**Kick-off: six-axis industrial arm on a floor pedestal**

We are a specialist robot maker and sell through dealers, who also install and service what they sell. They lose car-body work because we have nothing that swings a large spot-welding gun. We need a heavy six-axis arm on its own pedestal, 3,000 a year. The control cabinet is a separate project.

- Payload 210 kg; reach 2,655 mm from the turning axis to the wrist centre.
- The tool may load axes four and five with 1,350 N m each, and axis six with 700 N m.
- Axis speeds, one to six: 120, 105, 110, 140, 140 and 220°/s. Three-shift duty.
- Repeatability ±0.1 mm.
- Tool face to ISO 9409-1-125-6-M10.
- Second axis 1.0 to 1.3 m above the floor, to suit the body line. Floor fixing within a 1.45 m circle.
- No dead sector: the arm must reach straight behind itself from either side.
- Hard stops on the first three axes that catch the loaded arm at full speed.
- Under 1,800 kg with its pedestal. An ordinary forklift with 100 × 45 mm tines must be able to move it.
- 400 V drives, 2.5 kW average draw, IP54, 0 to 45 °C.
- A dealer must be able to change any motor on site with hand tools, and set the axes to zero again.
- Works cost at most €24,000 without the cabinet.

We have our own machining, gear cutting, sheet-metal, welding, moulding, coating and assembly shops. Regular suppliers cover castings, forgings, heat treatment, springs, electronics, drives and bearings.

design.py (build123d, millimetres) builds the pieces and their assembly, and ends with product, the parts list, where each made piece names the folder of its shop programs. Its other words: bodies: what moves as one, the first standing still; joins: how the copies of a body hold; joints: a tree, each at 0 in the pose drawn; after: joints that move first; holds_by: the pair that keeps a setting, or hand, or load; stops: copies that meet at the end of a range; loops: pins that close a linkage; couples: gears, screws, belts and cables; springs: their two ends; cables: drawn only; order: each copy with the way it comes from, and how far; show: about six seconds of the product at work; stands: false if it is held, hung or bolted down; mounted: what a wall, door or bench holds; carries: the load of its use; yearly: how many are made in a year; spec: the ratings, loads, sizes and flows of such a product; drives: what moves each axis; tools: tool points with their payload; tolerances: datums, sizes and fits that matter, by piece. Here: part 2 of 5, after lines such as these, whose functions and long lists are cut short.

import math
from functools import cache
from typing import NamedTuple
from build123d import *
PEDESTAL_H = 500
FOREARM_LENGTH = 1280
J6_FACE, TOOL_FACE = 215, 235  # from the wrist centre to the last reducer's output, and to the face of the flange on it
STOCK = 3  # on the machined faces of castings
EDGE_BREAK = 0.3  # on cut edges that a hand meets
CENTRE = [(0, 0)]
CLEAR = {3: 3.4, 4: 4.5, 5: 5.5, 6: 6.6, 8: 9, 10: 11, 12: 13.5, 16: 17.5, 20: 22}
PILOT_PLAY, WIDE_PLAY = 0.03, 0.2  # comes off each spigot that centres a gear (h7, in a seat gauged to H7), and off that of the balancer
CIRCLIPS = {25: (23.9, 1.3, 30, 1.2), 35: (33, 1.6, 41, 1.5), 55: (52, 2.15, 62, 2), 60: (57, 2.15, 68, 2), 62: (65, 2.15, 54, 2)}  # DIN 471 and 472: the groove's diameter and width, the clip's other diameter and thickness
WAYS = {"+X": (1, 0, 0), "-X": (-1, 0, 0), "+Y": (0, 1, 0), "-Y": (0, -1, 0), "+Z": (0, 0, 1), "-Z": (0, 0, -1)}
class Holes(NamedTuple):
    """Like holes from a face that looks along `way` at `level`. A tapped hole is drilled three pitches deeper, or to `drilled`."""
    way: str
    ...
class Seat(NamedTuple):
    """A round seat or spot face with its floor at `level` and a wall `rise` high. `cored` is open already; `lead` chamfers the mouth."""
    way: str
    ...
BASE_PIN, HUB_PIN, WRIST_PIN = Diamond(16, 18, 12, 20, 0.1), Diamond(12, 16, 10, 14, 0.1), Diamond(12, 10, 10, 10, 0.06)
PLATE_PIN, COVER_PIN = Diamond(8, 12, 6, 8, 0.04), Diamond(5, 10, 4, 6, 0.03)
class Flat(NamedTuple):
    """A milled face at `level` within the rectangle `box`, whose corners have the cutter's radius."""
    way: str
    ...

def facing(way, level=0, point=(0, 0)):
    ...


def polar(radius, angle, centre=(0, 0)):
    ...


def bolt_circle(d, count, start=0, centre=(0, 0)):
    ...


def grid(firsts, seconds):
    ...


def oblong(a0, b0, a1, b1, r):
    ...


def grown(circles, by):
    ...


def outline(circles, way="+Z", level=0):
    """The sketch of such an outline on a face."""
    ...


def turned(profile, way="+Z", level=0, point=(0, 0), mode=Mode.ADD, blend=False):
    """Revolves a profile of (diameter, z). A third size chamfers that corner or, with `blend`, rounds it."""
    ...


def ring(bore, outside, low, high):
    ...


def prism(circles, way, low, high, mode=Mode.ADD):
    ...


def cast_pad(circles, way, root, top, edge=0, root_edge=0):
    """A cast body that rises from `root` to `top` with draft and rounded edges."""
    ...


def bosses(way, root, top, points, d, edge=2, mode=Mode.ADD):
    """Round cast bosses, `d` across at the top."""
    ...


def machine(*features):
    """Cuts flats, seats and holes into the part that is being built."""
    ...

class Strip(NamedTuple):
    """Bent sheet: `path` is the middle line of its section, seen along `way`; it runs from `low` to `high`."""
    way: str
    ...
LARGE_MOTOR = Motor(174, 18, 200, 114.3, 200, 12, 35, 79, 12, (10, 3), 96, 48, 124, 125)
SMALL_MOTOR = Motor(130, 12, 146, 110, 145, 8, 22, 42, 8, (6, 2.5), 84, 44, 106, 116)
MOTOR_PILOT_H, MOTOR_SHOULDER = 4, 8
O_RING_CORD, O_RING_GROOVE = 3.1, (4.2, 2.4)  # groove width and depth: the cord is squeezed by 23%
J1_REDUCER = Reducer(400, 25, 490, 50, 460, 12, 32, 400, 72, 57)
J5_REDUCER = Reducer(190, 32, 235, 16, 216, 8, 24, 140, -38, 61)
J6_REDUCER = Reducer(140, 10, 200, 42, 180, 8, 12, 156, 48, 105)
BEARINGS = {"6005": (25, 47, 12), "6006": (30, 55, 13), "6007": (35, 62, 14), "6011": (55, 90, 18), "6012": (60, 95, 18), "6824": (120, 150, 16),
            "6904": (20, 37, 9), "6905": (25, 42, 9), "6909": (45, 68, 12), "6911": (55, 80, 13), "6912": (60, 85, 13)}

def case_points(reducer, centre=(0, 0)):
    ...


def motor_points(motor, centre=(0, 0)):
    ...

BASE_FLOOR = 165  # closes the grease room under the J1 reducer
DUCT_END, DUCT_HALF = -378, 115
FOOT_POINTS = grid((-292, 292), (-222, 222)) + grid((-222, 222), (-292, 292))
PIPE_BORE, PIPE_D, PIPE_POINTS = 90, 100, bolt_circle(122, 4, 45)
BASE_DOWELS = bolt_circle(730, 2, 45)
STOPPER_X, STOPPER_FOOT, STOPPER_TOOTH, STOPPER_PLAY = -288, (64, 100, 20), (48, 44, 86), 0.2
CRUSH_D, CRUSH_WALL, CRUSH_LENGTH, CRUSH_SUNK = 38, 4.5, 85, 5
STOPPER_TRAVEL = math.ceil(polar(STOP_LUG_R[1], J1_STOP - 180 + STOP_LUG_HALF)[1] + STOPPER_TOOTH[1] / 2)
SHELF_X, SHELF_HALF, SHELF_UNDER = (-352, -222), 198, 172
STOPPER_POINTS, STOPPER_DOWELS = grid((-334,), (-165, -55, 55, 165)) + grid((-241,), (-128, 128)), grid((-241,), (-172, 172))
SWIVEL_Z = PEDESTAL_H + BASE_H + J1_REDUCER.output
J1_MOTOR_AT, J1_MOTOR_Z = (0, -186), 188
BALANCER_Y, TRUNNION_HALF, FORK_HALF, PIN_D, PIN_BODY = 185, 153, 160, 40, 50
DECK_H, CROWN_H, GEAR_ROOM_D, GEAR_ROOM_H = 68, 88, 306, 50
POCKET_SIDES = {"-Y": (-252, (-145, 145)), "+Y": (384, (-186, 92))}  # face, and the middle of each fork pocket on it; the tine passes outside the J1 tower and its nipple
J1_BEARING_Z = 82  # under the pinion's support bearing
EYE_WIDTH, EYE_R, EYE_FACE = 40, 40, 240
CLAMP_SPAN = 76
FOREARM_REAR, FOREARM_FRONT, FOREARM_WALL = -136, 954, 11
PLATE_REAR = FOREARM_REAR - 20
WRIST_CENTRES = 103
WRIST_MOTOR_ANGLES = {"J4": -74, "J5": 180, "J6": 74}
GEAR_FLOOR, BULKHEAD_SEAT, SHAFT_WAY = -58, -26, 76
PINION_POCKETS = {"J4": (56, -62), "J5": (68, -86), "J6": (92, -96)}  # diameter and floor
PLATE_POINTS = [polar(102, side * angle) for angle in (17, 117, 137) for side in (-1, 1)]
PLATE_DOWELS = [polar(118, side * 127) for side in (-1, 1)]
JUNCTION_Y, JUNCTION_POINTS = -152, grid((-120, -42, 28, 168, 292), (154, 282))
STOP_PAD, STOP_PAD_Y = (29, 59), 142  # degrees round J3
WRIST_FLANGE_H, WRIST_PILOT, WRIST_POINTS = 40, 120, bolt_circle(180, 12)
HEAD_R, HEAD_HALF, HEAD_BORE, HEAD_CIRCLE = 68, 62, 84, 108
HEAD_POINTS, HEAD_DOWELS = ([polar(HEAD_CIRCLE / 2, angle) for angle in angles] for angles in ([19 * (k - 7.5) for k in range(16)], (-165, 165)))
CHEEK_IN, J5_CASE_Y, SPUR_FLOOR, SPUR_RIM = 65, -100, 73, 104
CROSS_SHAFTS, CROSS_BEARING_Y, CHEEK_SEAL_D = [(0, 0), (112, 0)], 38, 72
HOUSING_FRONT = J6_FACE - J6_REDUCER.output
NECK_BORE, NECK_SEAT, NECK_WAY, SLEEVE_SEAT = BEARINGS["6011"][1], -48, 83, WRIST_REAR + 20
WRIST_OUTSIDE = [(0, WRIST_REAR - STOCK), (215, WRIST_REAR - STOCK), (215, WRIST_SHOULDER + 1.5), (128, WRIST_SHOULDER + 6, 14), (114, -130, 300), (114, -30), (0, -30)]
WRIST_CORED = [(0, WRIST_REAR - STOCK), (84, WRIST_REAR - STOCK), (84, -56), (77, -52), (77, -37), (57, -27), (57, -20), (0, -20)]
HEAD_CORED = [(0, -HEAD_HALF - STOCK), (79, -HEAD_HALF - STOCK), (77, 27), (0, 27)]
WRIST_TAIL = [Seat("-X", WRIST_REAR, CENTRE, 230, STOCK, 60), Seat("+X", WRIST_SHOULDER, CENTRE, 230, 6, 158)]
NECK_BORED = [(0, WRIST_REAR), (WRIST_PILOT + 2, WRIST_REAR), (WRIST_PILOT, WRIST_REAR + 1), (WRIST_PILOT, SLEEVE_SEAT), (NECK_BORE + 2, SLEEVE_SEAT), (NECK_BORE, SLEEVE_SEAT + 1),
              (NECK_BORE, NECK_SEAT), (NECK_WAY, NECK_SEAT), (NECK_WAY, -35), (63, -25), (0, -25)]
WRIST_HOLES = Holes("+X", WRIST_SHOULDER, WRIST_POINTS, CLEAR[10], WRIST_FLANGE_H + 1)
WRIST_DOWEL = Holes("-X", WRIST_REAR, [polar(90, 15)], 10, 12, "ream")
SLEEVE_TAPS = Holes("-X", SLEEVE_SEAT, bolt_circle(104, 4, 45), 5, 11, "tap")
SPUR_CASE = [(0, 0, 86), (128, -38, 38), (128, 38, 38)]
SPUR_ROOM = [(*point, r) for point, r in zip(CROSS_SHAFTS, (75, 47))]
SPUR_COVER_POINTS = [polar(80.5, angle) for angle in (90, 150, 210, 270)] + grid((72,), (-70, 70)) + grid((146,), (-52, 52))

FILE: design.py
SPUR_DOWELS = [polar(80.5, 180), (110, 64)]


def cross_bearing_seat(point, mouth):
    """The bore of a cross shaft's locating bearing, with the way for its bevel teeth."""
    return [Seat("+Y", CROSS_BEARING_Y, [point], BEARINGS["6007"][1], mouth - CROSS_BEARING_Y, 0, 0.5), Seat("+Y", 19, [point], 57, CROSS_BEARING_Y - 19)]


def circlip_groove(point):
    _, outside, width = BEARINGS["6007"]
    return Seat("+Y", CROSS_BEARING_Y + width, [point], *CIRCLIPS[outside][:2])


HEAD_NEAR = [Seat("-Y", -HEAD_HALF, CENTRE, 150, STOCK, 60), Seat("-Y", 30, CENTRE, HEAD_BORE, 30 + HEAD_HALF, 0, 1),
             Holes("-Y", -HEAD_HALF, HEAD_POINTS, 10, 18, "tap", 21), Holes("-Y", -HEAD_HALF, HEAD_DOWELS, 10, 10.5, "ream", 11.5)]
HEAD_OUTLET = Holes("-Z", -HEAD_R - 1, [(0, -10)], 6, 10, "tap", 32)  # for the grease that goes in at the J5 cover
HEAD_FAR = [Seat("+Y", HEAD_HALF, CENTRE, 150, STOCK), *cross_bearing_seat(CROSS_SHAFTS[0], HEAD_HALF)]


@cache
def wrist_casting():
    with BuildPart() as casting:
        turned(WRIST_OUTSIDE, "+X", blend=True)
        turned([(0, -HEAD_HALF - STOCK), (2 * HEAD_R - 2, -HEAD_HALF - STOCK), (2 * HEAD_R + 2, 0), (2 * HEAD_R - 2, HEAD_HALF + STOCK, 8), (0, HEAD_HALF + STOCK)], "+Y", blend=True)
        turned(WRIST_CORED, "+X", mode=Mode.SUBTRACT)
        turned(HEAD_CORED, "+Y", mode=Mode.SUBTRACT)
    return casting.part


def make_wrist_body():
    with BuildPart() as body:
        add(wrist_casting())
        turned(NECK_BORED, "+X", mode=Mode.SUBTRACT)
        machine(*WRIST_TAIL, *HEAD_NEAR, *HEAD_FAR, circlip_groove(CROSS_SHAFTS[0]), WRIST_HOLES, WRIST_DOWEL, SLEEVE_TAPS, HEAD_OUTLET)
    return body.part


HOUSING_NEAR = [Flat("-Y", J5_CASE_Y, (-140, -140, 200, 140), STOCK), Seat("-Y", -CHEEK_IN + 1, CENTRE, J5_REDUCER.spigot, -J5_CASE_Y - CHEEK_IN + 1, 170, 1),
                Holes("-Y", J5_CASE_Y, case_points(J5_REDUCER), 8, 17, "tap"), Holes("-Y", J5_CASE_Y, grid((134,), (-56, 56)), 8, 12, "tap")]
HOUSING_FAR = [Flat("+Y", SPUR_RIM, (-110, -110, 200, 110), STOCK), Seat("+Y", SPUR_FLOOR, CROSS_SHAFTS, 80, STOCK),
               Seat("+Y", CHEEK_IN - 1, CENTRE, CHEEK_SEAL_D, SPUR_FLOOR - CHEEK_IN + 1, 0, 0.5),
               *cross_bearing_seat(CROSS_SHAFTS[1], SPUR_FLOOR), Seat("+Y", 14, CROSS_SHAFTS[1:], 48, 5),
               Holes("+Y", SPUR_RIM, SPUR_COVER_POINTS, 5, 15, "tap"), Holes("+Y", SPUR_RIM, SPUR_DOWELS, 5, 10, "ream", 11)]
HOUSING_NOSE = [Seat("+X", HOUSING_FRONT, CENTRE, 270, STOCK), Seat("+X", HOUSING_FRONT - 11, CENTRE, J6_REDUCER.spigot, 11, 0, 1),
                Seat("+X", 126, CENTRE, 60, HOUSING_FRONT - 11 - 126), Holes("+X", HOUSING_FRONT, case_points(J6_REDUCER), 8, 18, "tap")]
SPUR_PLUGS = Holes("-Y", CHEEK_IN, grid((72,), (-42, 42)), 6, 12, "tap", 14)  # close the holes by which it is screwed to the fixture
J6_PLUGS = [Holes(way, 37 * WAYS[way][2], [(CROSS_SHAFTS[1][0], 24)], 6, 12, "tap") for way in ("+Z", "-Z")]  # grease inlet and outlet of the last bevel pair and the J6 reducer


@cache
def housing_casting():
    with BuildPart() as casting:
        add(cast_pad([(0, 0, 118), (128, -126, -50), (150, -62, 14), (150, 62, 14), (128, 126, -50)], "-Y", -CHEEK_IN, J5_CASE_Y - STOCK, 0, 4))
        add(cast_pad(grown(SPUR_CASE, 1), "+Y", CHEEK_IN, SPUR_RIM + STOCK, 0, 5))
        add(cast_pad(oblong(-99, -100, 102, 100, 62), "-X", HOUSING_FRONT + STOCK, 142, 6))
        turned([(0, 92), (44, 92, 12), (100, 134, 20), (150, 144), (0, 144)], "+X", blend=True)
        turned([(0, 0), (60, 0, 14), (69, 17), (76, 32), (78, CHEEK_IN + 2), (0, CHEEK_IN + 2)], "+Y", 0, CROSS_SHAFTS[1], blend=True)
        add(cast_pad(SPUR_ROOM, "-Y", SPUR_RIM + STOCK, SPUR_FLOOR + 1.6, 2), mode=Mode.SUBTRACT)
        turned([(0, -CHEEK_IN), (182, -CHEEK_IN), (184, J5_CASE_Y - STOCK), (0, J5_CASE_Y - STOCK)], "+Y", mode=Mode.SUBTRACT)
    return casting.part


def make_tilting_housing():
    with BuildPart() as housing:
        add(housing_casting())
        machine(SPUR_PLUGS, *HOUSING_NEAR, *HOUSING_FAR, circlip_groove(CROSS_SHAFTS[1]), *HOUSING_NOSE, *J6_PLUGS)
    return housing.part


# ---------------------------------------------------------------- balancer: z from the pivot toward the eye, y along the pivot
SHELL_D, SHELL_BORE, SHELL_REAR, SHELL_FRONT, BALANCER_FRONT = 285, 262, -208, 296, 320
SHELL_OUTSIDE = [(0, SHELL_REAR), (180, SHELL_REAR, 10), (SHELL_D, -183, 14), (SHELL_D, 256), (298, 266, 4), (298, SHELL_FRONT + STOCK), (0, SHELL_FRONT + STOCK)]
SHELL_ROOM = [(0, SHELL_REAR), (84, SHELL_REAR), (84, -193), (176, -193, 10), (SHELL_BORE, -173, 6), (SHELL_BORE, 250), (252, 262), (252, SHELL_FRONT + STOCK), (0, SHELL_FRONT + STOCK)]
SHELL_PILOT, SHELL_POINTS, REAR_CAP_POINTS = 256, bolt_circle(277, 12, 15), bolt_circle(120, 4, 45)
BUSH_D, BUSH_OVER = 44, 0.08
SHELL_MOUTH = [Seat("+Z", SHELL_FRONT, CENTRE, 310, STOCK, 240), Seat("+Z", SHELL_FRONT - 8, CENTRE, SHELL_PILOT, 8, 240, 1), Holes("+Z", SHELL_FRONT, SHELL_POINTS, 10, 20, "tap")]
SHELL_TAIL = [Holes("-Z", SHELL_REAR, REAR_CAP_POINTS, 6, 18, "tap")]
SHELL_LIFT = Holes("-X", -155, CENTRE, 12, 15, "tap", 18)  # takes an eye bolt
SHELL_SIDES = [feature for way, side in (("+Y", 1), ("-Y", -1))
               for feature in (Seat(way, side * TRUNNION_HALF, CENTRE, 100, STOCK), Seat(way, side * (TRUNNION_HALF - 26), CENTRE, BUSH_D, 26, 0, 1))]


@cache
def shell_casting():
    with BuildPart() as casting:
        turned(SHELL_OUTSIDE, blend=True)
        for way, side in (("+Y", 1), ("-Y", -1)):
            bosses(way, side * 120, side * (TRUNNION_HALF + STOCK), CENTRE, 86)
            bosses(way, 0, side * 112, [(112, -58)], 30, 6)
        bosses("-X", -132, SHELL_LIFT.level, CENTRE, 32, 4)
        turned(SHELL_ROOM, mode=Mode.SUBTRACT, blend=True)
    return casting.part


def make_balancer_shell():
    with BuildPart() as shell:
        add(shell_casting())
        machine(*SHELL_MOUTH, *SHELL_TAIL, *SHELL_SIDES, SHELL_LIFT)
    return shell.part


# ---------------------------------------------------------------- gears, shafts and keys
class Gear(NamedTuple):
    module: float
    teeth: int
    low: float
    high: float
    bore: float
    blank: list


class Bevel(NamedTuple):
    """The head of a mitre gear with its apex at the origin. The tips are turned down to `outside`, so that it passes its bearing's shoulder."""
    module: float
    teeth: int
    width: float
    outside: float
    back: float


class Tube(NamedTuple):
    """A drive shaft: its gear and bearing sit on the `journal`, from the `rear` end to the `shoulder`, and its front end is splined."""
    outside: float
    bore: float
    journal: float
    rear: float
    shoulder: float
    key: float
    front: float
    teeth: int


PRESSURE_ANGLE, BACKLASH = 20, 0.14
SPLINE_MODULE, SPLINE_PLAY, SPLINE_LENGTH, HOB_RUN_OUT, CHIP_ROOM = 1, 0.06, 24, 12, 8  # involute splines, packed with molybdenum grease; they slide as the aluminium forearm warms
KEYS = {15: (5, 5, 3), 22: (6, 6, 3.5), 28: (8, 7, 4), 30: (6, 4, 2.5), 35: (10, 8, 5), 45: (8, 5, 3), 60: (8, 5, 3), 120: (16, 7, 4)}  # DIN 6885 by shaft: width, height, depth in the shaft; hollow shafts take small keys of the low form
KEY_LENGTHS = {15: 14, 28: 22, 30: 22, 45: 18, 60: 20}
TIGHT = 0.01  # a shaft's seat over its nominal size (k5)
HUB_UNDER = {15: 0.02, 28: 0.02, 30: 0.03, 45: 0.04, 60: 0.04, 120: 0.06}  # the bore of a pressed hub under its nominal size; in the wrist's drives the fit alone holds twice the peak torque
SHIM = 0.5  # picked from 0.1 to 1 to set each bevel gear's backlash; two that lie either side of bearings make 1 together
END_PLAY = 0.1  # of the four bearings that stand in a row between the bulkhead and the motor plate, and locate the three drive shafts
WRIST_MODULE, WRIST_TEETH = 2, {"J4": (22, 81), "J5": (28, 75), "J6": (40, 63)}
GEAR_PLANES = {"J4": (-85, -67), "J5": (-110, -92), "J6": (-130, -114)}
J1_MODULE, J1_TEETH = 3, (28, 96)
SPUR_TEETH, SPUR_PLANE, SPUR_BORE, SPUR_HUB_END = (70, 42), (77.5, 91.5), 28, 102


def tip(module, teeth):
    return module * (teeth + 2)


def pressed(profile, bore):
    return [(d - HUB_UNDER[bore] * (d == bore), *rest) for d, *rest in profile]


def wrist_pinion(axis):
    teeth, seat = WRIST_TEETH[axis][0], -SMALL_MOTOR.shaft_end - 1
    low, high = PLATE_REAR - GEAR_PLANES[axis][1] - 1, PLATE_REAR - GEAR_PLANES[axis][0] + 1
    d, bore = tip(WRIST_MODULE, teeth), SMALL_MOTOR.shaft
    inside = [(bore, seat), (28, seat), (28, low, 0.5)] if low < seat else [(bore, low, 0.5)]
    return Gear(WRIST_MODULE, teeth, low, high, bore, [(d, low, 0.5), (d, high, 0.5), (36, high), (36, -MOTOR_SHOULDER, 0.5), (bore, -MOTOR_SHOULDER, 0.5), *inside])


def wrist_gear(axis, hub, bevel):
    """Its hub bears on the inner ring in front. Behind, it has the pocket of the next shaft's bearing or, if it is the last, a second hub."""
    teeth, (low, high), bore, front = WRIST_TEETH[axis][1], GEAR_PLANES[axis], DRIVE_SHAFTS[axis].journal, HUB_FRONTS[axis]
    d, pocket = tip(WRIST_MODULE, teeth), GEAR_POCKETS.get(axis)
    rear = [(bore, pocket[1]), pocket, (pocket[0], low, 0.5)] if pocket else [(bore, FOREARM_REAR, 0.5), (hub, FOREARM_REAR, bevel), (hub, low)]
    return Gear(WRIST_MODULE, teeth, low, high, bore, pressed([(d, low, 0.5), (d, high, 0.5), (hub, high), (hub, front, bevel), (bore, front, 0.5), *rear], bore))


def spur_gear(teeth):
    (low, high), d = SPUR_PLANE, tip(WRIST_MODULE, teeth)
    return Gear(WRIST_MODULE, teeth, low, high, SPUR_BORE, pressed([(SPUR_BORE, low, 0.5), (d, low, 0.5), (d, high, 0.5), (44, high), (44, SPUR_HUB_END, 0.5), (SPUR_BORE, SPUR_HUB_END, 0.5)], SPUR_BORE))


def shaft_groove(d, start):
    """A circlip's groove: its diameter and its two walls."""
    return CIRCLIPS[d][0], start, start + CIRCLIPS[d][1]


def hob_groove(teeth, end):
    """Behind a shaft's splined end: the groove's diameter and its two walls."""
    return SPLINE_MODULE * (teeth - 3), end - SPLINE_LENGTH - HOB_RUN_OUT, end - SPLINE_LENGTH


def spline_end(d, teeth, end):
    """The profile that steps down from a shaft's diameter to the tips of its splines."""
    tips, step = tip(SPLINE_MODULE, teeth), end - SPLINE_LENGTH - HOB_RUN_OUT
    return [(d, step - 2), (tips, step), (tips, end, 1)]


def spline_bore(teeth):
    return SPLINE_MODULE * (teeth - 2)


def chip_groove(teeth, mouth):
    """Behind a blind splined bore: the groove's diameter and its two walls."""
    return SPLINE_MODULE * (teeth + 3), mouth - SPLINE_LENGTH - CHIP_ROOM, mouth - SPLINE_LENGTH


def bevel_blank(bevel, body):
    """The head's profile, and the `body` that goes on from its back round to its bore."""
    pitch, lean = bevel.module * bevel.teeth / 2, bevel.module / math.sqrt(2)
    toe = 1 - bevel.width / (pitch * math.sqrt(2))
    root, crest = ((2 * toe * (pitch + height * lean), toe * (pitch - height * lean)) for height in (-1.5, 1))
    bore = body[-1][0]
    return [root, (*crest, 0.3), (bevel.outside, bevel.outside * crest[1] / crest[0]), (bevel.outside, 2 * pitch - bevel.outside / 2), (4 * pitch - 2 * bevel.back, bevel.back),
            *body, (bore, root[1], 0.5) if bore else (0, root[1])]


J1_JOURNAL, J1_JOURNAL_D = J1_BEARING_Z - J1_MOTOR_Z, BEARINGS["6012"][0] + TIGHT
J1_CIRCLIP = shaft_groove(BEARINGS["6012"][0], J1_JOURNAL + BEARINGS["6012"][2])
J1_PINION = Gear(J1_MODULE, J1_TEETH[0], -176, -142, 35,
                 [(46, -176, 1), (tip(J1_MODULE, J1_TEETH[0]), -176, 1), (tip(J1_MODULE, J1_TEETH[0]), -142, 1), (68, -142), (68, J1_JOURNAL, 0.5), (J1_JOURNAL_D, J1_JOURNAL), (J1_JOURNAL_D, -70, 0.5), (56, -70),
                  (56, -MOTOR_SHOULDER, 1), (35, -MOTOR_SHOULDER, 1), (35, -LARGE_MOTOR.shaft_end - 1), (46, -LARGE_MOTOR.shaft_end - 1)])
CENTRE_GEAR = Gear(J1_MODULE, J1_TEETH[1], 14, 44, 120,
                   pressed([(120, 14, 1), (tip(J1_MODULE, J1_TEETH[1]), 14, 1), (tip(J1_MODULE, J1_TEETH[1]), 44, 1), (136, 44), (136, GEAR_ROOM_H, 0.5), (120, GEAR_ROOM_H, 0.5)], 120))
PINIONS = {axis: wrist_pinion(axis) for axis in WRIST_TEETH}
# Three concentric tubes in the forearm, each carried at its two ends only. The innermost runs at 2310 rpm and would whirl at 3400; the middle one at 1400 and 5800.
# Gear and bearings are pressed on at the bench; each tube goes in from the rear, and its bearing slides into the gear before it.
DRIVE_SHAFTS = {"J4": Tube(65, 51, 60, -63, BULKHEAD_SEAT, -51, FOREARM_FRONT + 4, 62),
                "J5": Tube(48, 36, 45, -96, -64, -85.5, FOREARM_LENGTH - 218, 45),
                "J6": Tube(33, 20, 30, FOREARM_REAR - BEARINGS["6006"][2], -97, -123, FOREARM_LENGTH - 223, 22)}
SHAFT_BEARINGS = {"J4": "6912", "J5": "6909", "J6": "6006"}
# The two longer tubes exceed the lathe's length, so their splined ends are silver-brazed on by induction; the laps see under 5 MPa
BRAZED_TUBES, TUBE_LENGTH, BRAZE_LAP, BRAZE_GAP = ("J5", "J6"), 1000, 25, 0.05
HUB_FRONTS = {axis: DRIVE_SHAFTS[axis].shoulder - BEARINGS[name][2] for axis, name in SHAFT_BEARINGS.items()}
GEAR_POCKETS = {axis: (BEARINGS[SHAFT_BEARINGS[inner]][1], DRIVE_SHAFTS[inner].shoulder) for axis, inner in (("J4", "J5"), ("J5", "J6"))}
SHAFT_GEARS = {"J4": wrist_gear("J4", 80, 5), "J5": wrist_gear("J5", 62, 4), "J6": wrist_gear("J6", 42, 2)}
SPUR_GEARS = [spur_gear(teeth) for teeth in SPUR_TEETH]
PULLER_TAPS = Holes("+Z", SPUR_PLANE[1], bolt_circle(60, 2, 90), 6, 16, "tap")  # the spur gears go on warm, and come off by these
# At the motors' peak the teeth of J5 have 280 MPa at the root and 920 on the flank, those of J6 310 and 1140
LARGE_BEVEL, SMALL_BEVEL = Bevel(3, 26, 14, 80, 45), Bevel(3, 18, 12, 56, 33)
# The bevel gears on the reducers' inputs: bore, hub, end of the hub, end of the shaft, middle of the key
BEVEL_HUBS = {LARGE_BEVEL: (28, 45, 75, 43, 61), SMALL_BEVEL: (15, 30, 40, 21, 31)}
BEVEL_GEARS = {bevel: bevel_blank(bevel, pressed([(hub, bevel.back), (hub, end, 0.5), (bore, end, 0.5)], bore)) for bevel, (bore, hub, end, *_) in BEVEL_HUBS.items()}
# The driving bevels are cut on two short shafts in the wrist's neck, one inside the other. From the wrist centre rearward: their bearings, and their ends.
NECK_BEARINGS = {"6011": -NECK_SEAT, "6911": 186, "6005": 35, "6905": 195}
BEHIND = {name: z + BEARINGS[name][2] for name, z in NECK_BEARINGS.items()}
J5_SHAFT_END, J6_SHAFT_END = (FOREARM_LENGTH - DRIVE_SHAFTS[axis].front + SPLINE_LENGTH - 2 for axis in ("J5", "J6"))
J5_SHAFT_D, J5_SHAFT_BORE, J6_SHAFT_D, CROSS_D = BEARINGS["6011"][0], 36, BEARINGS["6005"][0], BEARINGS["6007"][0]
J5_SPLINE, J6_SPLINE = DRIVE_SHAFTS["J5"].teeth, DRIVE_SHAFTS["J6"].teeth
J5_BEVEL_SHAFT = bevel_blank(LARGE_BEVEL, [(64, LARGE_BEVEL.back), (64, -NECK_SEAT - SHIM), (J5_SHAFT_D + TIGHT, -NECK_SEAT - SHIM), (J5_SHAFT_D + TIGHT, J5_SHAFT_END, 1), (spline_bore(J5_SPLINE), J5_SHAFT_END, 1),
                                           (spline_bore(J5_SPLINE), BEHIND["6905"] + 7), (BEARINGS["6905"][1], BEHIND["6905"] + 5), (BEARINGS["6905"][1], NECK_BEARINGS["6905"]),
                                           (J5_SHAFT_BORE, NECK_BEARINGS["6905"]), (J5_SHAFT_BORE, BEHIND["6005"]), (BEARINGS["6005"][1], BEHIND["6005"])])
J5_SHAFT_GROOVES = [shaft_groove(J5_SHAFT_D, z) for z in (BEHIND["6011"] + SHIM, NECK_BEARINGS["6911"] - CIRCLIPS[J5_SHAFT_D][1], BEHIND["6911"])]
J6_BEVEL_SHAFT = bevel_blank(SMALL_BEVEL, [(31, SMALL_BEVEL.back), (31, NECK_BEARINGS["6005"] - SHIM), (J6_SHAFT_D + TIGHT, NECK_BEARINGS["6005"] - SHIM), *spline_end(J6_SHAFT_D + TIGHT, J6_SPLINE, J6_SHAFT_END), (0, J6_SHAFT_END)])
J6_SHAFT_GROOVES = [shaft_groove(J6_SHAFT_D, BEHIND["6905"] + SHIM), hob_groove(J6_SPLINE, J6_SHAFT_END)]
J5_SHANK, J6_SHANK = (J5_SHAFT_D - 0.1, 74, 178), (J6_SHAFT_D - 0.1, 50, 192)  # ground under size between the bearings, which slide over them
CROSS_KEY, OUTBOARD_Y = 90, SPUR_HUB_END + 1
CROSS_END = OUTBOARD_Y + BEARINGS["6904"][2]
CROSS_SHAFT = bevel_blank(SMALL_BEVEL, [(42, CROSS_BEARING_Y - SHIM), (CROSS_D + TIGHT, CROSS_BEARING_Y - SHIM), (CROSS_D + TIGHT, SPUR_PLANE[0], 1), (SPUR_BORE + TIGHT, SPUR_PLANE[0]), (SPUR_BORE + TIGHT, OUTBOARD_Y, 0.5),
                                        (BEARINGS["6904"][0] + TIGHT, OUTBOARD_Y), (BEARINGS["6904"][0] + TIGHT, CROSS_END, 0.5), (0, CROSS_END)])
CROSS_GROOVE = shaft_groove(CROSS_D, CROSS_BEARING_Y + BEARINGS["6007"][2] + SHIM)
# The neck sleeve holds the front bearing against the neck's shoulder, and the rear one floats in its bore
SLEEVE_HOLES = Holes("+Z", 8 - SLEEVE_SEAT, SLEEVE_TAPS.points, CLEAR[5], 9)
NECK_SLEEVE = [(BEARINGS["6911"][1], BEHIND["6011"], 0.5), (NECK_BORE - PILOT_PLAY, BEHIND["6011"], 1), (NECK_BORE - PILOT_PLAY, -SLEEVE_SEAT), (WRIST_PILOT - 4, -SLEEVE_SEAT, 0.5),
               (WRIST_PILOT - 4, SLEEVE_HOLES.level, 0.5), (BEARINGS["6911"][1], SLEEVE_HOLES.level, 0.5)]


def flank(module, teeth, count=3, backlash=BACKLASH):
    """Points (radius, angle from the middle of the gap) up one involute flank."""
    pitch, alpha = module * teeth / 2, math.radians(PRESSURE_ANGLE)
    base = pitch * math.cos(alpha)
    involute = lambda radius: math.tan(math.acos(base / radius)) - math.acos(base / radius)
    low, high = max(base, pitch - 1.25 * module), pitch + 1.1 * module
    return [(r, (math.pi * module / 2 + backlash) / (2 * pitch) - involute(pitch) + involute(r)) for r in (low + (high - low) * k / (count - 1) for k in range(count))]


def tooth_gap(module, teeth, plane=Plane.XY, size=1, backlash=BACKLASH):
    side = [(size * r * math.cos(a), size * r * math.sin(a)) for r, a in flank(module, teeth, 3, backlash)]
    other = [(x, -y) for x, y in side]
    deeper = module * (teeth / 2 - 1.25) / flank(module, teeth)[0][0]
    with BuildSketch(plane) as gap:
        with BuildLine():
            ThreePointArc(*side)
            ThreePointArc(*other)
            Polyline(side[2], (side[2][0] + module, 0), other[2])
            Polyline(side[0], *([(x * deeper, y * deeper) for x, y in (side[0], other[0])] if deeper < 0.999 else []), other[0])
        make_face()
    return gap.sketch.face()


def keyway_top(bore):
    return bore / 2 + KEYS[bore][1] - KEYS[bore][2] + 0.3


def keyway(bore):
    Box(keyway_top(bore), KEYS[bore][0], 600, align=(Align.MIN, Align.CENTER, Align.CENTER), mode=Mode.SUBTRACT)


def key_shape(d, at, length, mode=Mode.ADD):
    """A round-ended key on the +x side of a shaft along z; subtracted, its seat."""
    width, height, depth = KEYS[d]
    with BuildSketch(Plane.YZ.offset(d / 2 - depth)) as plan:
        with Locations((0, at)):
            SlotOverall(length, width, rotation=90)
    extrude(plan.sketch, height, mode=mode)


def cut_teeth(module, teeth, low, high, backlash=BACKLASH):
    gap = extrude(tooth_gap(module, teeth, Plane.XY.offset(low), backlash=backlash), high - low, dir=(0, 0, 1), mode=Mode.PRIVATE)
    with PolarLocations(0, teeth, 180 / teeth):
        add(gap, mode=Mode.SUBTRACT)


def spline_corners(teeth):
    """The outline of a splined bore."""
    side = flank(SPLINE_MODULE, teeth, 4, 0)
    side = [(SPLINE_MODULE * (teeth / 2 - 1.25), side[0][1])] * (2 * side[0][0] > spline_bore(teeth)) + side
    return [polar(r, 360 * (k + 0.5) / teeth + hand * math.degrees(a)) for k in range(teeth) for hand in (-1, 1) for r, a in side[::hand]]


def splined_bore(teeth, low, high):
    with BuildSketch(Plane.XY.offset(low)) as section:
        Polygon(*spline_corners(teeth), align=None)
    extrude(section.sketch, high - low, mode=Mode.SUBTRACT)


def cut_grooves(*grooves):
    for d, low, high in grooves:
        turned(ring(d, d + 12, low, high), mode=Mode.SUBTRACT)


def splined_socket(teeth, mouth):
    turned(ring(0, *chip_groove(teeth, mouth)), mode=Mode.SUBTRACT)
    splined_bore(teeth, mouth - SPLINE_LENGTH, mouth)


def splined_end(teeth, end):
    cut_teeth(SPLINE_MODULE, teeth, end - SPLINE_LENGTH, end, SPLINE_PLAY)


def cut_gear(gear):
    with BuildPart() as wheel:
        turned(gear.blank)
        cut_teeth(gear.module, gear.teeth, gear.low, gear.high)
        keyway(gear.bore)
    return wheel.part


def bevel_teeth(bevel):
    """Straight teeth: the gap of the equivalent spur gear on the back cone, tapering to the apex."""
    back_cone = lambda size: Plane((0, 0, size * bevel.module * bevel.teeth), x_dir=(1, 0, -1), z_dir=(1, 0, 1))
    gap = loft([tooth_gap(bevel.module, bevel.teeth * math.sqrt(2), back_cone(size), size) for size in (0.6, 1.05)], ruled=True, mode=Mode.PRIVATE)
    with PolarLocations(0, bevel.teeth, 180 / bevel.teeth):
        add(gap, mode=Mode.SUBTRACT)


def turned_piece(profile, *features):
    with BuildPart() as piece:
        turned(profile)
        machine(*features)
    return piece.part


def make_centre_gear():
    return cut_gear(CENTRE_GEAR)


def make_j1_pinion():
    with BuildPart() as pinion:
        add(cut_gear(J1_PINION))
        cut_grooves(J1_CIRCLIP)
    return pinion.part


def make_wrist_pinion(axis):
    return cut_gear(PINIONS[axis])


def make_shaft_gear(axis):
    return cut_gear(SHAFT_GEARS[axis])


def make_spur_gear(which):
    with BuildPart() as gear:
        add(cut_gear(SPUR_GEARS[which]))
        machine(PULLER_TAPS)
    return gear.part


def make_bevel_gear(bevel):
    with BuildPart() as gear:
        turned(BEVEL_GEARS[bevel])
        bevel_teeth(bevel)
        keyway(BEVEL_HUBS[bevel][0])
    return gear.part


def make_j5_bevel_shaft():
    with BuildPart() as shaft:
        turned(J5_BEVEL_SHAFT)
        cut_grooves(J5_SHANK, *J5_SHAFT_GROOVES)
        bevel_teeth(LARGE_BEVEL)
        splined_socket(J5_SPLINE, J5_SHAFT_END)
    return shaft.part


def make_j6_bevel_shaft():
    with BuildPart() as shaft:
        turned(J6_BEVEL_SHAFT)
        cut_grooves(J6_SHANK, *J6_SHAFT_GROOVES)
        bevel_teeth(SMALL_BEVEL)
        splined_end(J6_SPLINE, J6_SHAFT_END)
    return shaft.part


def make_cross_shaft():
    with BuildPart() as shaft:
        turned(CROSS_SHAFT)
        cut_grooves(CROSS_GROOVE)
        bevel_teeth(SMALL_BEVEL)
        key_shape(SPUR_BORE, CROSS_KEY, KEY_LENGTHS[SPUR_BORE], Mode.SUBTRACT)
    return shaft.part


def splined_inside(tube):
    return spline_bore(tube.teeth) == tube.bore


def front_profile(tube):
    return [(tube.outside, tube.front, 1), (tube.bore, tube.front, 1)] if splined_inside(tube) else [*spline_end(tube.outside, tube.teeth, tube.front), (tube.bore, tube.front)]


def braze_seam(tube):
    """The diameter of the lap, and the place of the seam."""
    return (tube.outside + tube.bore) / 2, tube.rear + TUBE_LENGTH

def shaft_profile(axis):
    tube = DRIVE_SHAFTS[axis]
    lap, seam = braze_seam(tube)
    socket = [(tube.outside, seam), (lap, seam, 0.5), (lap, seam - BRAZE_LAP - 0.5), (tube.bore, seam - BRAZE_LAP - 0.5)]
    return [(tube.bore, tube.rear), (tube.journal + TIGHT, tube.rear, 0.5), (tube.journal + TIGHT, tube.shoulder), (tube.outside, tube.shoulder), *(socket if axis in BRAZED_TUBES else front_profile(tube))]


def spline_end_profile(axis):
    tube = DRIVE_SHAFTS[axis]
    lap, seam = braze_seam(tube)
    return [(tube.bore, seam - BRAZE_LAP), (lap - 2 * BRAZE_GAP, seam - BRAZE_LAP, 0.5), (lap - 2 * BRAZE_GAP, seam), (tube.outside, seam), *front_profile(tube)]


def tube_splines(tube):
    if splined_inside(tube):
        splined_socket(tube.teeth, tube.front)
    else:
        cut_grooves(hob_groove(tube.teeth, tube.front))
        splined_end(tube.teeth, tube.front)


def make_drive_shaft(axis):
    tube = DRIVE_SHAFTS[axis]
    with BuildPart() as shaft:
        turned(shaft_profile(axis))
        key_shape(tube.journal, tube.key, KEY_LENGTHS[tube.journal], Mode.SUBTRACT)
        if axis not in BRAZED_TUBES:
            tube_splines(tube)
    return shaft.part


def make_spline_end(axis):
    with BuildPart() as end:
        turned(spline_end_profile(axis))
        tube_splines(DRIVE_SHAFTS[axis])
    return end.part


def make_neck_sleeve():
    return turned_piece(NECK_SLEEVE, SLEEVE_HOLES)


# ---------------------------------------------------------------- plates, covers and turned pieces
MOTOR_PLATE = [(84, -154, 16), (94, -36, 16), (94, 36, 16), (84, 154, 16), (-24, 154, 16), (-154, 52, 16), (-154, -52, 16), (-24, -154, 16)]
MOTOR_CENTRES = [polar(WRIST_CENTRES, angle) for angle in WRIST_MOTOR_ANGLES.values()]
PLATE_H = FOREARM_REAR - PLATE_REAR
PLATE_HEADS = Seat("-Z", 9, PLATE_POINTS, 14, 9)
# Each pinion's way is as wide as its pocket, so that plate and forearm seal all round
PINION_WAYS = [Seat("-Z", PLATE_H + 0.5, [at], d, PLATE_H - MOTOR_PILOT_H - 0.5) for at, (d, _) in zip(MOTOR_CENTRES, PINION_POCKETS.values())]
PLATE_OUTSIDE = [Seat("-Z", MOTOR_PILOT_H + 1, MOTOR_CENTRES, SMALL_MOTOR.pilot, MOTOR_PILOT_H + 1, 0, 0.5), *PINION_WAYS, PLATE_HEADS]
PLATE_HOLES = [Holes("-Z", PLATE_HEADS.level, PLATE_POINTS, CLEAR[8], 12), Holes("-Z", 0, [p for at in MOTOR_CENTRES for p in motor_points(SMALL_MOTOR, at)], 8, 15, "tap", 17)]
PLATE_SEAT = BEARINGS["6006"][2] + SHIM + END_PLAY
PLATE_INSIDE = [Seat("+Z", PLATE_H - PLATE_SEAT, CENTRE, BEARINGS["6006"][1], PLATE_SEAT, 0, 0.5),
                *(Holes("+Z", PLATE_H, [at], d, 10, "ream", 11) for at, d in zip(PLATE_DOWELS, (8, PLATE_PIN.head)))]
J5_SPIGOT, J5_COVER_FLANGE = 180, 10
J5_COVER = [(0, 26), (150, 26, 8), (174, 9), (175, -STOCK), (236, -STOCK), (235, J5_COVER_FLANGE + 2), (198, J5_COVER_FLANGE + 2), (168, 34, 10), (0, 34)]
J5_COVER_INSIDE = [Seat("-Z", 0, CENTRE, 250, STOCK, 160), Seat("-Z", 7, CENTRE, J5_SPIGOT, 7, 160, 1), Holes("-Z", 0, case_points(J5_REDUCER), CLEAR[8], J5_COVER_FLANGE + 3)]
J5_COVER_OUTSIDE = [Seat("+Z", J5_COVER_FLANGE, CENTRE, 244, 2, 200), Holes("+Z", 34, CENTRE, 6, 11, "tap")]
SPUR_COVER_H, OUTBOARD_SEAT = 12, CROSS_END + 0.5 - SPUR_RIM  # it carries the outer bearings of both cross shafts, which float in it
SPUR_COVER_INSIDE = [Seat("-Z", OUTBOARD_SEAT, CROSS_SHAFTS, BEARINGS["6904"][1], OUTBOARD_SEAT, 0, 0.5),
                     *(Holes("-Z", 0, [(x, -z)], d, 7, "ream", 8) for (x, z), d in zip(SPUR_DOWELS, (5, COVER_PIN.head)))]
SPUR_COVER_HOLES = [Holes("+Z", SPUR_COVER_H, SPUR_COVER_POINTS, CLEAR[5], SPUR_COVER_H + 1), Holes("+Z", SPUR_COVER_H, [(-36, -46), (46, 26)], 6, SPUR_COVER_H + 2, "tap")]  # screws; grease inlet and outlet
FLANGE_H = TOOL_FACE - J6_FACE
TOOL_FLANGE = [(40, -4, 0.5), (70 - PILOT_PLAY, -4, 0.5), (70 - PILOT_PLAY, 0), (154, 0, 1), (154, 10), (196, 10, 1), (196, FLANGE_H, 1), (80, FLANGE_H, 0.5), (80, FLANGE_H - 8), (40, FLANGE_H - 8, 0.5)]
FLANGE_POINTS = bolt_circle(104, 12, 15)  # their friction carries the torque of J6
FLANGE_HEADS = Seat("+Z", FLANGE_H - 11, FLANGE_POINTS, 17.5, 11)
FLANGE_HOLES = Holes("+Z", FLANGE_HEADS.level, FLANGE_POINTS, CLEAR[10], 10)
FLANGE_DOWEL = [polar(125 / 2, 0)]
TOOL_HOLES = [Holes("+Z", FLANGE_H, bolt_circle(125, 6, 30), 10, FLANGE_H + 3, "tap"), Holes("+Z", FLANGE_H, FLANGE_DOWEL, 10, FLANGE_H + 1, "ream")]  # ISO 9409-1-125-6-M10, with its pilot of 80
PIPE_FLANGE, PIPE_TOP = 10, SWIVEL_Z + 92 - PEDESTAL_H - BASE_FLOOR
CABLE_PIPE = [(PIPE_BORE, -17, 2), (PIPE_D - PILOT_PLAY, -17, 1), (PIPE_D - PILOT_PLAY, 0), (138, 0, 0.5), (138, PIPE_FLANGE, 0.5), (PIPE_D, PIPE_FLANGE), (PIPE_D, PIPE_TOP, 1.5), (PIPE_BORE, PIPE_TOP, 2)]
PIPE_GROOVE = (95, -11, -11 + O_RING_GROOVE[0])
PIPE_HOLES = Holes("+Z", PIPE_FLANGE, PIPE_POINTS, CLEAR[6], PIPE_FLANGE + 1)
STOPPER_OUTLINES = [oblong(-x / 2, -y / 2, x / 2, y / 2, r) for (x, y, _), r in ((STOPPER_FOOT, 10), (STOPPER_TOOTH, 3))]
CRUSH_SOCKETS = [Seat(way, side * (STOPPER_TOOTH[1] / 2 - CRUSH_SUNK), [(0, STOPPER_FOOT[2] + CRUSH_D / 2 + 1)], CRUSH_D + 0.2, CRUSH_SUNK) for way, side in (("-Y", -1), ("+Y", 1))]
STOPPER_PLATE_H, STOPPER_WINDOW = 40, (STOPPER_TOOTH[0] + 3, STOPPER_TOOTH[1] + 2 * (STOPPER_TRAVEL + CRUSH_LENGTH - CRUSH_SUNK))
STOPPER_PLATE = oblong(SHELF_X[0] + 2, 1 - SHELF_HALF, SHELF_X[1] - 2, SHELF_HALF - 1, 10)
STOPPER_PLATE[2:2] = [(SHELF_X[1] - 12, -116, 10), (0, 0, -J1_REDUCER.flange / 2 - 4), (SHELF_X[1] - 12, 116, 10)]  # hollowed round the J1 reducer
STOPPER_HEADS = Seat("+Z", STOPPER_PLATE_H - 13, STOPPER_POINTS, 20, 13)
STOPPER_HOLES = [Holes("+Z", STOPPER_HEADS.level, STOPPER_POINTS, CLEAR[12], STOPPER_HEADS.level + 1), Holes("+Z", STOPPER_PLATE_H, STOPPER_DOWELS, 16, STOPPER_PLATE_H + 1, "ream")]

ROD_D, EYE_SHANK, DISC_H, NUT_H = 40, 64, 14, 26
ROD_LENGTH = 497  # between its shoulders
ROD_THREADS = [(33, 2, -DISC_H - NUT_H - 4, -DISC_H + 4), (24, 3, ROD_LENGTH + 6, ROD_LENGTH + 32)]
BALANCER_ROD = [(0, ROD_THREADS[0][2]), (33, ROD_THREADS[0][2], 1.5), (33, 0), (ROD_D - 0.05, 0, 0.5), (ROD_D - 0.05, ROD_LENGTH, 1), (24, ROD_LENGTH), (24, ROD_THREADS[1][3], 2), (0, ROD_THREADS[1][3])]
ROD_RELIEF = (19.5, ROD_LENGTH, ROD_LENGTH + 6)
ROD_EYE = [(0, 0, EYE_R), (6 - EYE_SHANK, 16, 6), (6 - EYE_SHANK, -16, 6)]
EYE_BEARING, EYE_SEAL_H = (50, 30), 4  # needle bearing NK 40/30 between two seals, on a hardened pin
EYE_BORE = Seat("+Z", -EYE_WIDTH / 2 - 0.5, CENTRE, EYE_BEARING[0], EYE_WIDTH + 0.5, 0, 1)
EYE_TAP = Holes("-X", -EYE_SHANK, CENTRE, 24, 37, "tap", 46)
# Nested springs: wire, outside, coils, free length, height of the step at each end. Together 53 N/mm: 16 kN upright, 26 kN at both ends of J2
# They are of 51CrV4, preset and shot-peened; their ends are ground, and the middle one is wound left-handed. Each has 760 MPa at most, and a whole stroke changes that by 250, 290 and 350.
SPRINGS = {"Outer": (21, 246, 9, 840, 0), "Middle": (18, 196, 10.5, 745, 5), "Inner": (15, 152, 12.5, 650, 10)}
SPRING_STEP, SPRING_FLOOR = 5, 4
SPIGOTS = [(outside - 2 * wire - 2, seat) for wire, outside, *_, seat in SPRINGS.values()]  # centre each spring at both ends
SPRING_DISC = [(33.2, -DISC_H, 0.5), (240, -DISC_H, 3), (240, 0, 0.5), *(corner for d, z in SPIGOTS for corner in ((d, z), (d, z + SPRING_STEP, 1))), (60, 3 * SPRING_STEP, 1), (60, 0), (33.2, 0, 0.5)]
GUIDE_D, GUIDE_FLANGE, GUIDE_POINTS = 56, 8, bolt_circle(78, 4, 45)
FRONT_H = BALANCER_FRONT - SHELL_FRONT
FRONT_INSIDE = SPRING_FLOOR - 2 * SPRING_STEP
FRONT_SEATS = [Seat("-Z", SPRING_FLOOR - z, CENTRE, 250, SPRING_STEP, d) for d, z in SPIGOTS[1::-1]]
FRONT_PLATE = [(GUIDE_D, FRONT_INSIDE - SPRING_STEP, 1), (SPIGOTS[2][0], FRONT_INSIDE - SPRING_STEP, 1), (SPIGOTS[2][0], FRONT_INSIDE), (SHELL_PILOT - WIDE_PLAY, FRONT_INSIDE, 1),
               (SHELL_PILOT - WIDE_PLAY, 0), (296, 0, 1), (296, FRONT_H - 10, 1), (258, FRONT_H - 10), (258, FRONT_H, 4), (GUIDE_D, FRONT_H, 1)]
FRONT_HOLES = [Holes("+Z", FRONT_H - 10, SHELL_POINTS, CLEAR[10], FRONT_H - 9), Holes("+Z", FRONT_H, GUIDE_POINTS, 6, 14, "tap")]
GUIDE_END, GUIDE_BUSH_H, WIPER = -90, 40, (50, 7)  # two dry bushes behind a wiper
GUIDE_BUSHES = (GUIDE_END, GUIDE_FLANGE - WIPER[1] - GUIDE_BUSH_H)
ROD_GUIDE = [(BUSH_D, GUIDE_END, 0.5), (GUIDE_D - PILOT_PLAY, GUIDE_END, 1), (GUIDE_D - PILOT_PLAY, 0), (94, 0, 0.5), (94, GUIDE_FLANGE, 1), (WIPER[0], GUIDE_FLANGE, 0.5), (WIPER[0], GUIDE_FLANGE - WIPER[1]),
             (BUSH_D, GUIDE_FLANGE - WIPER[1], 0.5), (BUSH_D, GUIDE_BUSHES[1]), (ROD_D + 2, GUIDE_BUSHES[1]), (ROD_D + 2, GUIDE_END + GUIDE_BUSH_H), (BUSH_D, GUIDE_END + GUIDE_BUSH_H)]
GUIDE_HOLES = Holes("+Z", GUIDE_FLANGE, GUIDE_POINTS, CLEAR[6], GUIDE_FLANGE + 1)
PIN_HEAD = 6
PIN_HOLES = Holes("+Z", PIN_HEAD, bolt_circle(68, 4, 45), CLEAR[6], PIN_HEAD + 1)
PIN_TOP, PIN_SHOULDER = [(92, 0, 0.5), (92, PIN_HEAD, 1), (0, PIN_HEAD)], -52.7  # the shoulders leave the balancer 0.3 a side
PIVOT_PIN = [(0, -71), (PIN_D - 0.04, -71, 1.5), (PIN_D - 0.04, PIN_SHOULDER), (PIN_BODY - 0.04, PIN_SHOULDER, 0.5), (PIN_BODY - 0.04, 0), *PIN_TOP]
EYE_PIN_D, EYE_PIN_END = PIN_D - 0.02, -102
EYE_PIN = [(0, EYE_PIN_END), (EYE_PIN_D, EYE_PIN_END, 1.5), (EYE_PIN_D, 0), *PIN_TOP]
# From a nipple in the pin's inner end, which is reached through the swivel's window, to the unloaded side of the needles
EYE_GREASE = [Holes("-Z", EYE_PIN_END, CENTRE, 10, 12, "tap", 50), Holes("-Y", -PIN_D / 2, [(0, BALANCER_Y - EYE_FACE)], 3, PIN_D / 2)]
PIVOT_GREASE = [Holes("+Z", PIN_HEAD, CENTRE, 10, 12, "tap", 70), Holes("+X", PIN_D / 2, [(0, -61)], 4, PIN_D / 2)]
REAR_CAP_H = 3


def make_motor_plate():
    with BuildPart() as plate:
        prism(MOTOR_PLATE, "+Z", 0, PLATE_H)
        machine(*PLATE_OUTSIDE, *PLATE_INSIDE, *PLATE_HOLES)
    return plate.part


def j5_cover_casting():
    with BuildPart() as casting:
        turned(J5_COVER, blend=True)
    return casting.part


def make_j5_cover():
    with BuildPart() as cover:
        add(j5_cover_casting())
        machine(*J5_COVER_INSIDE, *J5_COVER_OUTSIDE)
    return cover.part


def make_spur_cover():
    with BuildPart() as cover:
        prism(SPUR_CASE, "+Z", 0, SPUR_COVER_H)
        machine(*SPUR_COVER_INSIDE, *SPUR_COVER_HOLES)
    return cover.part


def make_tool_flange():
    return turned_piece(TOOL_FLANGE, FLANGE_HEADS, FLANGE_HOLES, *TOOL_HOLES)


def make_cable_pipe():
    with BuildPart() as pipe:
        turned(CABLE_PIPE)
        turned(ring(PIPE_GROOVE[0], PIPE_D, *PIPE_GROOVE[1:]), mode=Mode.SUBTRACT)
        machine(PIPE_HOLES)
    return pipe.part


def make_stopper():
    with BuildPart() as stopper:
        for circles, (*_, height) in zip(STOPPER_OUTLINES, (STOPPER_FOOT, STOPPER_TOOTH)):
            prism(circles, "+Z", 0, height)
        machine(*CRUSH_SOCKETS)
    return stopper.part


def make_crush_tube():
    return turned_piece(ring(CRUSH_D - 2 * CRUSH_WALL, CRUSH_D, 0, CRUSH_LENGTH))


def stopper_plate_blank():
    with BuildPart() as plate:
        with BuildSketch():
            add(outline(STOPPER_PLATE))
            with Locations((STOPPER_X, 0)):
                RectangleRounded(*STOPPER_WINDOW, 5, mode=Mode.SUBTRACT)
        extrude(amount=STOPPER_PLATE_H)
    return plate.part


def make_stopper_plate():
    with BuildPart() as plate:
        add(stopper_plate_blank())
        machine(STOPPER_HEADS, *STOPPER_HOLES)
    return plate.part


def make_balancer_rod():
    with BuildPart() as rod:
        turned(BALANCER_ROD)
        turned(ring(ROD_RELIEF[0], 26, *ROD_RELIEF[1:]), mode=Mode.SUBTRACT)
    return rod.part


def make_rod_eye():
    with BuildPart() as eye:
        prism(ROD_EYE, "+Z", -EYE_WIDTH / 2, EYE_WIDTH / 2)
        machine(EYE_BORE, EYE_TAP)
    return eye.part


def make_spring_disc():
    return turned_piece(SPRING_DISC)


def make_balancer_spring(which):
    # The room that the coils take as fitted
    wire, outside, *_, seat = SPRINGS[which]
    return turned_piece(ring(outside - 2 * wire, outside, 0, SPRING_FITTED - 2 * seat))


def make_front_plate():
    return turned_piece(FRONT_PLATE, *FRONT_SEATS, *FRONT_HOLES)


def make_rod_guide():
    return turned_piece(ROD_GUIDE, GUIDE_HOLES)


def make_pivot_pin():
    return turned_piece(PIVOT_PIN, PIN_HOLES, *PIVOT_GREASE)


def make_eye_pin():
    return turned_piece(EYE_PIN, PIN_HOLES, *EYE_GREASE)


def make_rear_cap():
    with BuildPart() as cap:
        with BuildSketch():
            Circle(72)
            with Locations(REAR_CAP_POINTS):
                Circle(CLEAR[6] / 2, mode=Mode.SUBTRACT)
        extrude(amount=REAR_CAP_H)
    return cap.part


CAP_WALL, CAP_SKIRT = 3, 12
CAP_FILLET = 2  # at the foot of each step of the dome; one wall more on the other side


def octagon(across, r):
    return [(*polar((across / 2 - r) / math.cos(math.pi / 8), 22.5 + 45 * k), r) for k in range(8)]


def make_encoder_cap(motor):
    with BuildPart() as cap:
        add(cast_pad(octagon(motor.square, 12), "+Z", -CAP_SKIRT, CAP_WALL, 4))
        turned([(0, 0), (motor.dome + 12, 0), (motor.dome + 12, CAP_WALL), (motor.dome + 3.6, CAP_WALL, CAP_FILLET), (motor.dome, motor.dome_h - 12, 5),
                (0.62 * motor.dome, motor.dome_h - 10, CAP_FILLET), (0.56 * motor.dome, motor.dome_h, 4), (0, motor.dome_h)], blend=True)
        add(cast_pad(octagon(motor.square - 2 * CAP_WALL, 12 - CAP_WALL), "+Z", -CAP_SKIRT, 0, 1), mode=Mode.SUBTRACT)
        inner, ceiling = motor.dome - 2 * CAP_WALL, motor.dome_h - CAP_WALL
        turned([(0, -1), (inner + 16, -1), (inner + 16, 0), (inner + 4, 0, CAP_FILLET + CAP_WALL), (inner, ceiling - 12, 2),
                (0.62 * motor.dome - 5, ceiling - 10, CAP_FILLET + CAP_WALL), (0.56 * motor.dome - 5, ceiling, 1.5), (0, ceiling)], mode=Mode.SUBTRACT, blend=True)
        with Locations(bolt_circle(motor.cap_circle, 4, 45)):
            Hole(CLEAR[4] / 2)
    return cap.part


# ---------------------------------------------------------------- pedestal
DRUM_D, DRUM_WALL, FLOOR_FLANGE_D, FLOOR_FLANGE_H, TOP_PLATE_H = 1060, 12, 1290, 20, 25
TOP_PLATE_RAW = 30  # before it is faced on the welded pedestal
ANCHOR_POINTS = bolt_circle(1190, 16, 11.25)
RIB_H, RIB_T, RIB_OFFSET = 200, 15, 257  # under the top plate, between the base's bolts
RIB_HALF = math.sqrt((DRUM_D / 2 - DRUM_WALL) ** 2 - (RIB_OFFSET + RIB_T / 2) ** 2)
TOP_PLATE_TAPS = Holes("+Z", TOP_PLATE_H, FOOT_POINTS, 20, TOP_PLATE_H + 5, "tap")
TOP_PLATE_DOWELS = Holes("+Z", TOP_PLATE_H, BASE_DOWELS, 16, BASE_PIN.length, "ream", BASE_PIN.length)


def make_floor_flange():
    with BuildPart() as flange:
        with BuildSketch():
            Circle(FLOOR_FLANGE_D / 2)
            Circle(DRUM_D / 2 - 45, mode=Mode.SUBTRACT)
            with Locations(ANCHOR_POINTS):
                Circle(CLEAR[20] / 2, mode=Mode.SUBTRACT)
        extrude(amount=FLOOR_FLANGE_H)
        chamfer(flange.faces().sort_by(Axis.Z)[-1].outer_wire().edges(), EDGE_BREAK)
    return flange.part


def make_drum_half():
    with BuildPart() as half:
        with BuildSketch(Plane.XZ):
            with Locations((DRUM_D / 2, 0)):
                Rectangle(DRUM_WALL, PEDESTAL_H - FLOOR_FLANGE_H - TOP_PLATE_H, align=(Align.MAX, Align.MIN))
        revolve(axis=Axis.Z, revolution_arc=180)
    return half.part


def make_top_plate():
    with BuildPart() as plate:
        with BuildSketch():
            Circle(DRUM_D / 2)
            Circle(200, mode=Mode.SUBTRACT)
        extrude(amount=TOP_PLATE_H)
        chamfer(plate.faces().sort_by(Axis.Z)[-1].outer_wire().edges(), EDGE_BREAK)
        machine(TOP_PLATE_TAPS, TOP_PLATE_DOWELS)
    return plate.part


def make_pedestal_rib():
    with BuildPart() as rib:
        with BuildSketch():
            Rectangle(2 * RIB_HALF, RIB_H, align=(Align.CENTER, Align.MAX))
        extrude(amount=RIB_T)
    return rib.part


# ---------------------------------------------------------------- sheet metal
SHEET = 2.5
BOX_HALF, BOX_REAR, BOX_Z = 270, -478, (8, 206)
BOX_FRONT = DUCT_END - SHEET / 2
BOX_MIDDLE = ((BOX_FRONT + BOX_REAR) / 2, sum(BOX_Z) / 2)
CONNECTOR_BOX = Strip("+Z", *BOX_Z, [(BOX_REAR, 28 - BOX_HALF), (BOX_REAR, -BOX_HALF), (BOX_FRONT, -BOX_HALF), (BOX_FRONT, BOX_HALF), (BOX_REAR, BOX_HALF), (BOX_REAR, BOX_HALF - 28)], SHEET, SHEET)
PANEL_X = BOX_REAR - 1.5 * SHEET
PANEL_HALF, PANEL_LIPS, PANEL_FRONT = BOX_HALF + 4, (BOX_Z[0] - 4, BOX_Z[1] + 4), DUCT_END - 0.5
CONNECTOR_PANEL = Strip("+Y", -PANEL_HALF, PANEL_HALF, [(PANEL_FRONT, PANEL_LIPS[1]), (BOX_REAR - SHEET, PANEL_LIPS[1]), (BOX_REAR - SHEET, PANEL_LIPS[0]), (PANEL_FRONT, PANEL_LIPS[0])], SHEET, SHEET)
BOX_SEAL = (98, 2 * PANEL_HALF, 4)  # sponge under each lip, which the box's edges squeeze by 31%
CLINCH = {4: (5.4, 7.9), 5: (6.4, 8.7)}  # self-clinching nuts: shank, body
PANEL_NUTS = Holes("+X", BOX_REAR + SHEET / 2, grid((17 - BOX_HALF, BOX_HALF - 17), (35, 107, 179)), CLINCH[5][0], SHEET)
# Han 24 B bulkhead housings: power of J1 to J3, power of the wrist, encoders
SOCKET_CENTRES, SOCKET_BODY, SOCKET_SCREWS = [(0, 70), (0, 135), (-160, 100)], (112, 35), (130, 32)
SOCKET_NUTS = Holes("+X", PANEL_X + SHEET, [(y + a * SOCKET_SCREWS[0] / 2, z + b * SOCKET_SCREWS[1] / 2) for y, z in SOCKET_CENTRES for a, b in grid((-1, 1), (-1, 1))], CLINCH[4][0], SHEET)
EARTH_HOLE = Holes("-X", DUCT_END - SHEET, [(150, 60)], 6, SHEET)
# Glands seal and grip the cables where they leave the box. By thread: cable, across flats, height
GLANDS = {32: (18, 36, 34), 25: (14, 30, 30), 16: (7, 19, 25)}
# The cables through J1: thread and place of the gland, and place in the pipe
PIPE_CABLES = {"J1 power": (25, (-30, 89), (-8, -16)), "J2 power": (25, (-30, 51), (18, -10)), "J3 power": (25, (30, 70), (16, 20)), "wrist power": (32, (20, 130), (-8, 20)),
               "J1 encoder": (16, (-70, 89), (-4, -30)), "J2 encoder": (16, (-70, 55), (14, -27)), "arm encoders": (25, (-45, 130), (-26, 2))}
GLAND_HOLES = {d: Holes("+X", DUCT_END, [at for size, at, _ in PIPE_CABLES.values() if size == d], d + 0.5, SHEET) for d in GLANDS}
BATTERY_BODY, BATTERY_LID, BATTERY_POINTS = (32, 116), (50, 160), grid((0,), (-69, 69))
BATTERY_Y = BOX_HALF + SHEET / 2
BATTERY_NUTS = Holes("-Y", BATTERY_Y - SHEET, [(BOX_MIDDLE[0] + a, BOX_MIDDLE[1] + b) for a, b in BATTERY_POINTS], CLINCH[4][0], SHEET)
CELL_POINTS = grid((0,), (-42, -14, 14, 42))
BOARD_SIZE, BOARD_AT, BOARD_POINTS, STANDOFF_H = (100, 120), (-185, 107), grid((-45, 45), (-55, 55)), 12
STANDOFF_HOLES = Holes("+X", DUCT_END, [(BOARD_AT[0] + a, BOARD_AT[1] + b) for a, b in BOARD_POINTS], 4.2, 3)
BOARD_PLUGS = {"cabinet": (30, 22), "battery": (30, -34), **{f"J{k + 1}": (-30, 42 - 17 * k) for k in range(6)}}
HARNESS_D, CLAMP_WIDTH = 42, 36
LINER_D, CLAMP_INSIDE = 50, 48  # each clamp squeezes a slit rubber sleeve on to the harness


def hat(width, height, span, length):
    """A saddle over the harness, which runs along x."""
    half, foot, top = (width + SHEET) / 2, SHEET / 2, height + SHEET / 2
    return Strip("+X", -length / 2, length / 2, [(-span / 2, foot), (-half, foot), (-half, top), (half, top), (half, foot), (span / 2, foot)], SHEET, SHEET)


HARNESS_CLAMP = hat(CLAMP_INSIDE, CLAMP_INSIDE, CLAMP_SPAN + 20, CLAMP_WIDTH)
HARNESS_COVER = hat(68, CLAMP_INSIDE, 122, 222)
# A bridge over the J1 pipe grips every cable in a split grommet, so that they twist between it and the glands, and not at the motors' plugs
BRIDGE_H, GROMMET_D = 30, 80
CABLE_BRIDGE = hat(112, BRIDGE_H, 164, 100)
CLAMP_POINTS = grid((0,), (-CLAMP_SPAN / 2, CLAMP_SPAN / 2))
BRACKET_T = 6
SHOULDER_BEND, SHOULDER_LEAN = (120, POCKET_SIDES["+Y"][0] + BRACKET_T / 2), 60  # leans out, so that the harness has a loop for the whole swing of J2
SHOULDER_BRACKET = Strip("+Z", 166, 266, [(0, SHOULDER_BEND[1]), SHOULDER_BEND, polar(92, SHOULDER_LEAN, SHOULDER_BEND)], BRACKET_T, BRACKET_T)
SHOULDER_CLAMP = Pos(*SHOULDER_BEND, 216) * Rot(Z=SHOULDER_LEAN) * Location(facing("-Y", -BRACKET_T / 2, (72, 0)))
SHOULDER_TAP_SEATS, SHOULDER_TAP = [Plane(SHOULDER_CLAMP * Pos(p)) for p in CLAMP_POINTS], Holes("+Z", 0, CENTRE, 6, 9, "tap")
ELBOW_CLAMP = (124, 118, 352)
ELBOW_BEND = (STOP_PAD_Y + BRACKET_T / 2, ELBOW_CLAMP[2] + BRACKET_T / 2)
ELBOW_BRACKET = Strip("+X", 74, 280, [(ELBOW_BEND[0], 114), ELBOW_BEND, (102, ELBOW_BEND[1])], BRACKET_T, BRACKET_T)
ELBOW_BRACKET_TAPS = Holes("-Z", ELBOW_CLAMP[2], [(ELBOW_CLAMP[0] + b, ELBOW_CLAMP[1]) for _, b in CLAMP_POINTS], 6, 9, "tap")
ELBOW_WEB, ELBOW_NOTCH = [(192, 120, 6), (266, 161, 6), (222, 330, 6), (222, 370, 6), (70, 370, 6), (70, 300, 6)], oblong(60, 133, 163, 160, 2)
JUNCTION_T = 3
JUNCTION_COVER = Strip("+Z", 141, 296, [(FOREARM_REAR + 2, JUNCTION_Y - JUNCTION_T / 2), (310, JUNCTION_Y - JUNCTION_T / 2), (310, -110)], JUNCTION_T, JUNCTION_T)
POCKET_TUBE, POCKET_LENGTH = (100, 150, 8, 12), 130  # height, depth, wall, corner
MARK_PLATE, MARK_PLATE_POINTS, INDEX_PLATE, TICK = (52, 62), grid((-16, 16), (-18,)), (52, 20), (0.15, 0.3)
MARK_SHEET, MARK_FLAT_Y = 1.5, -243
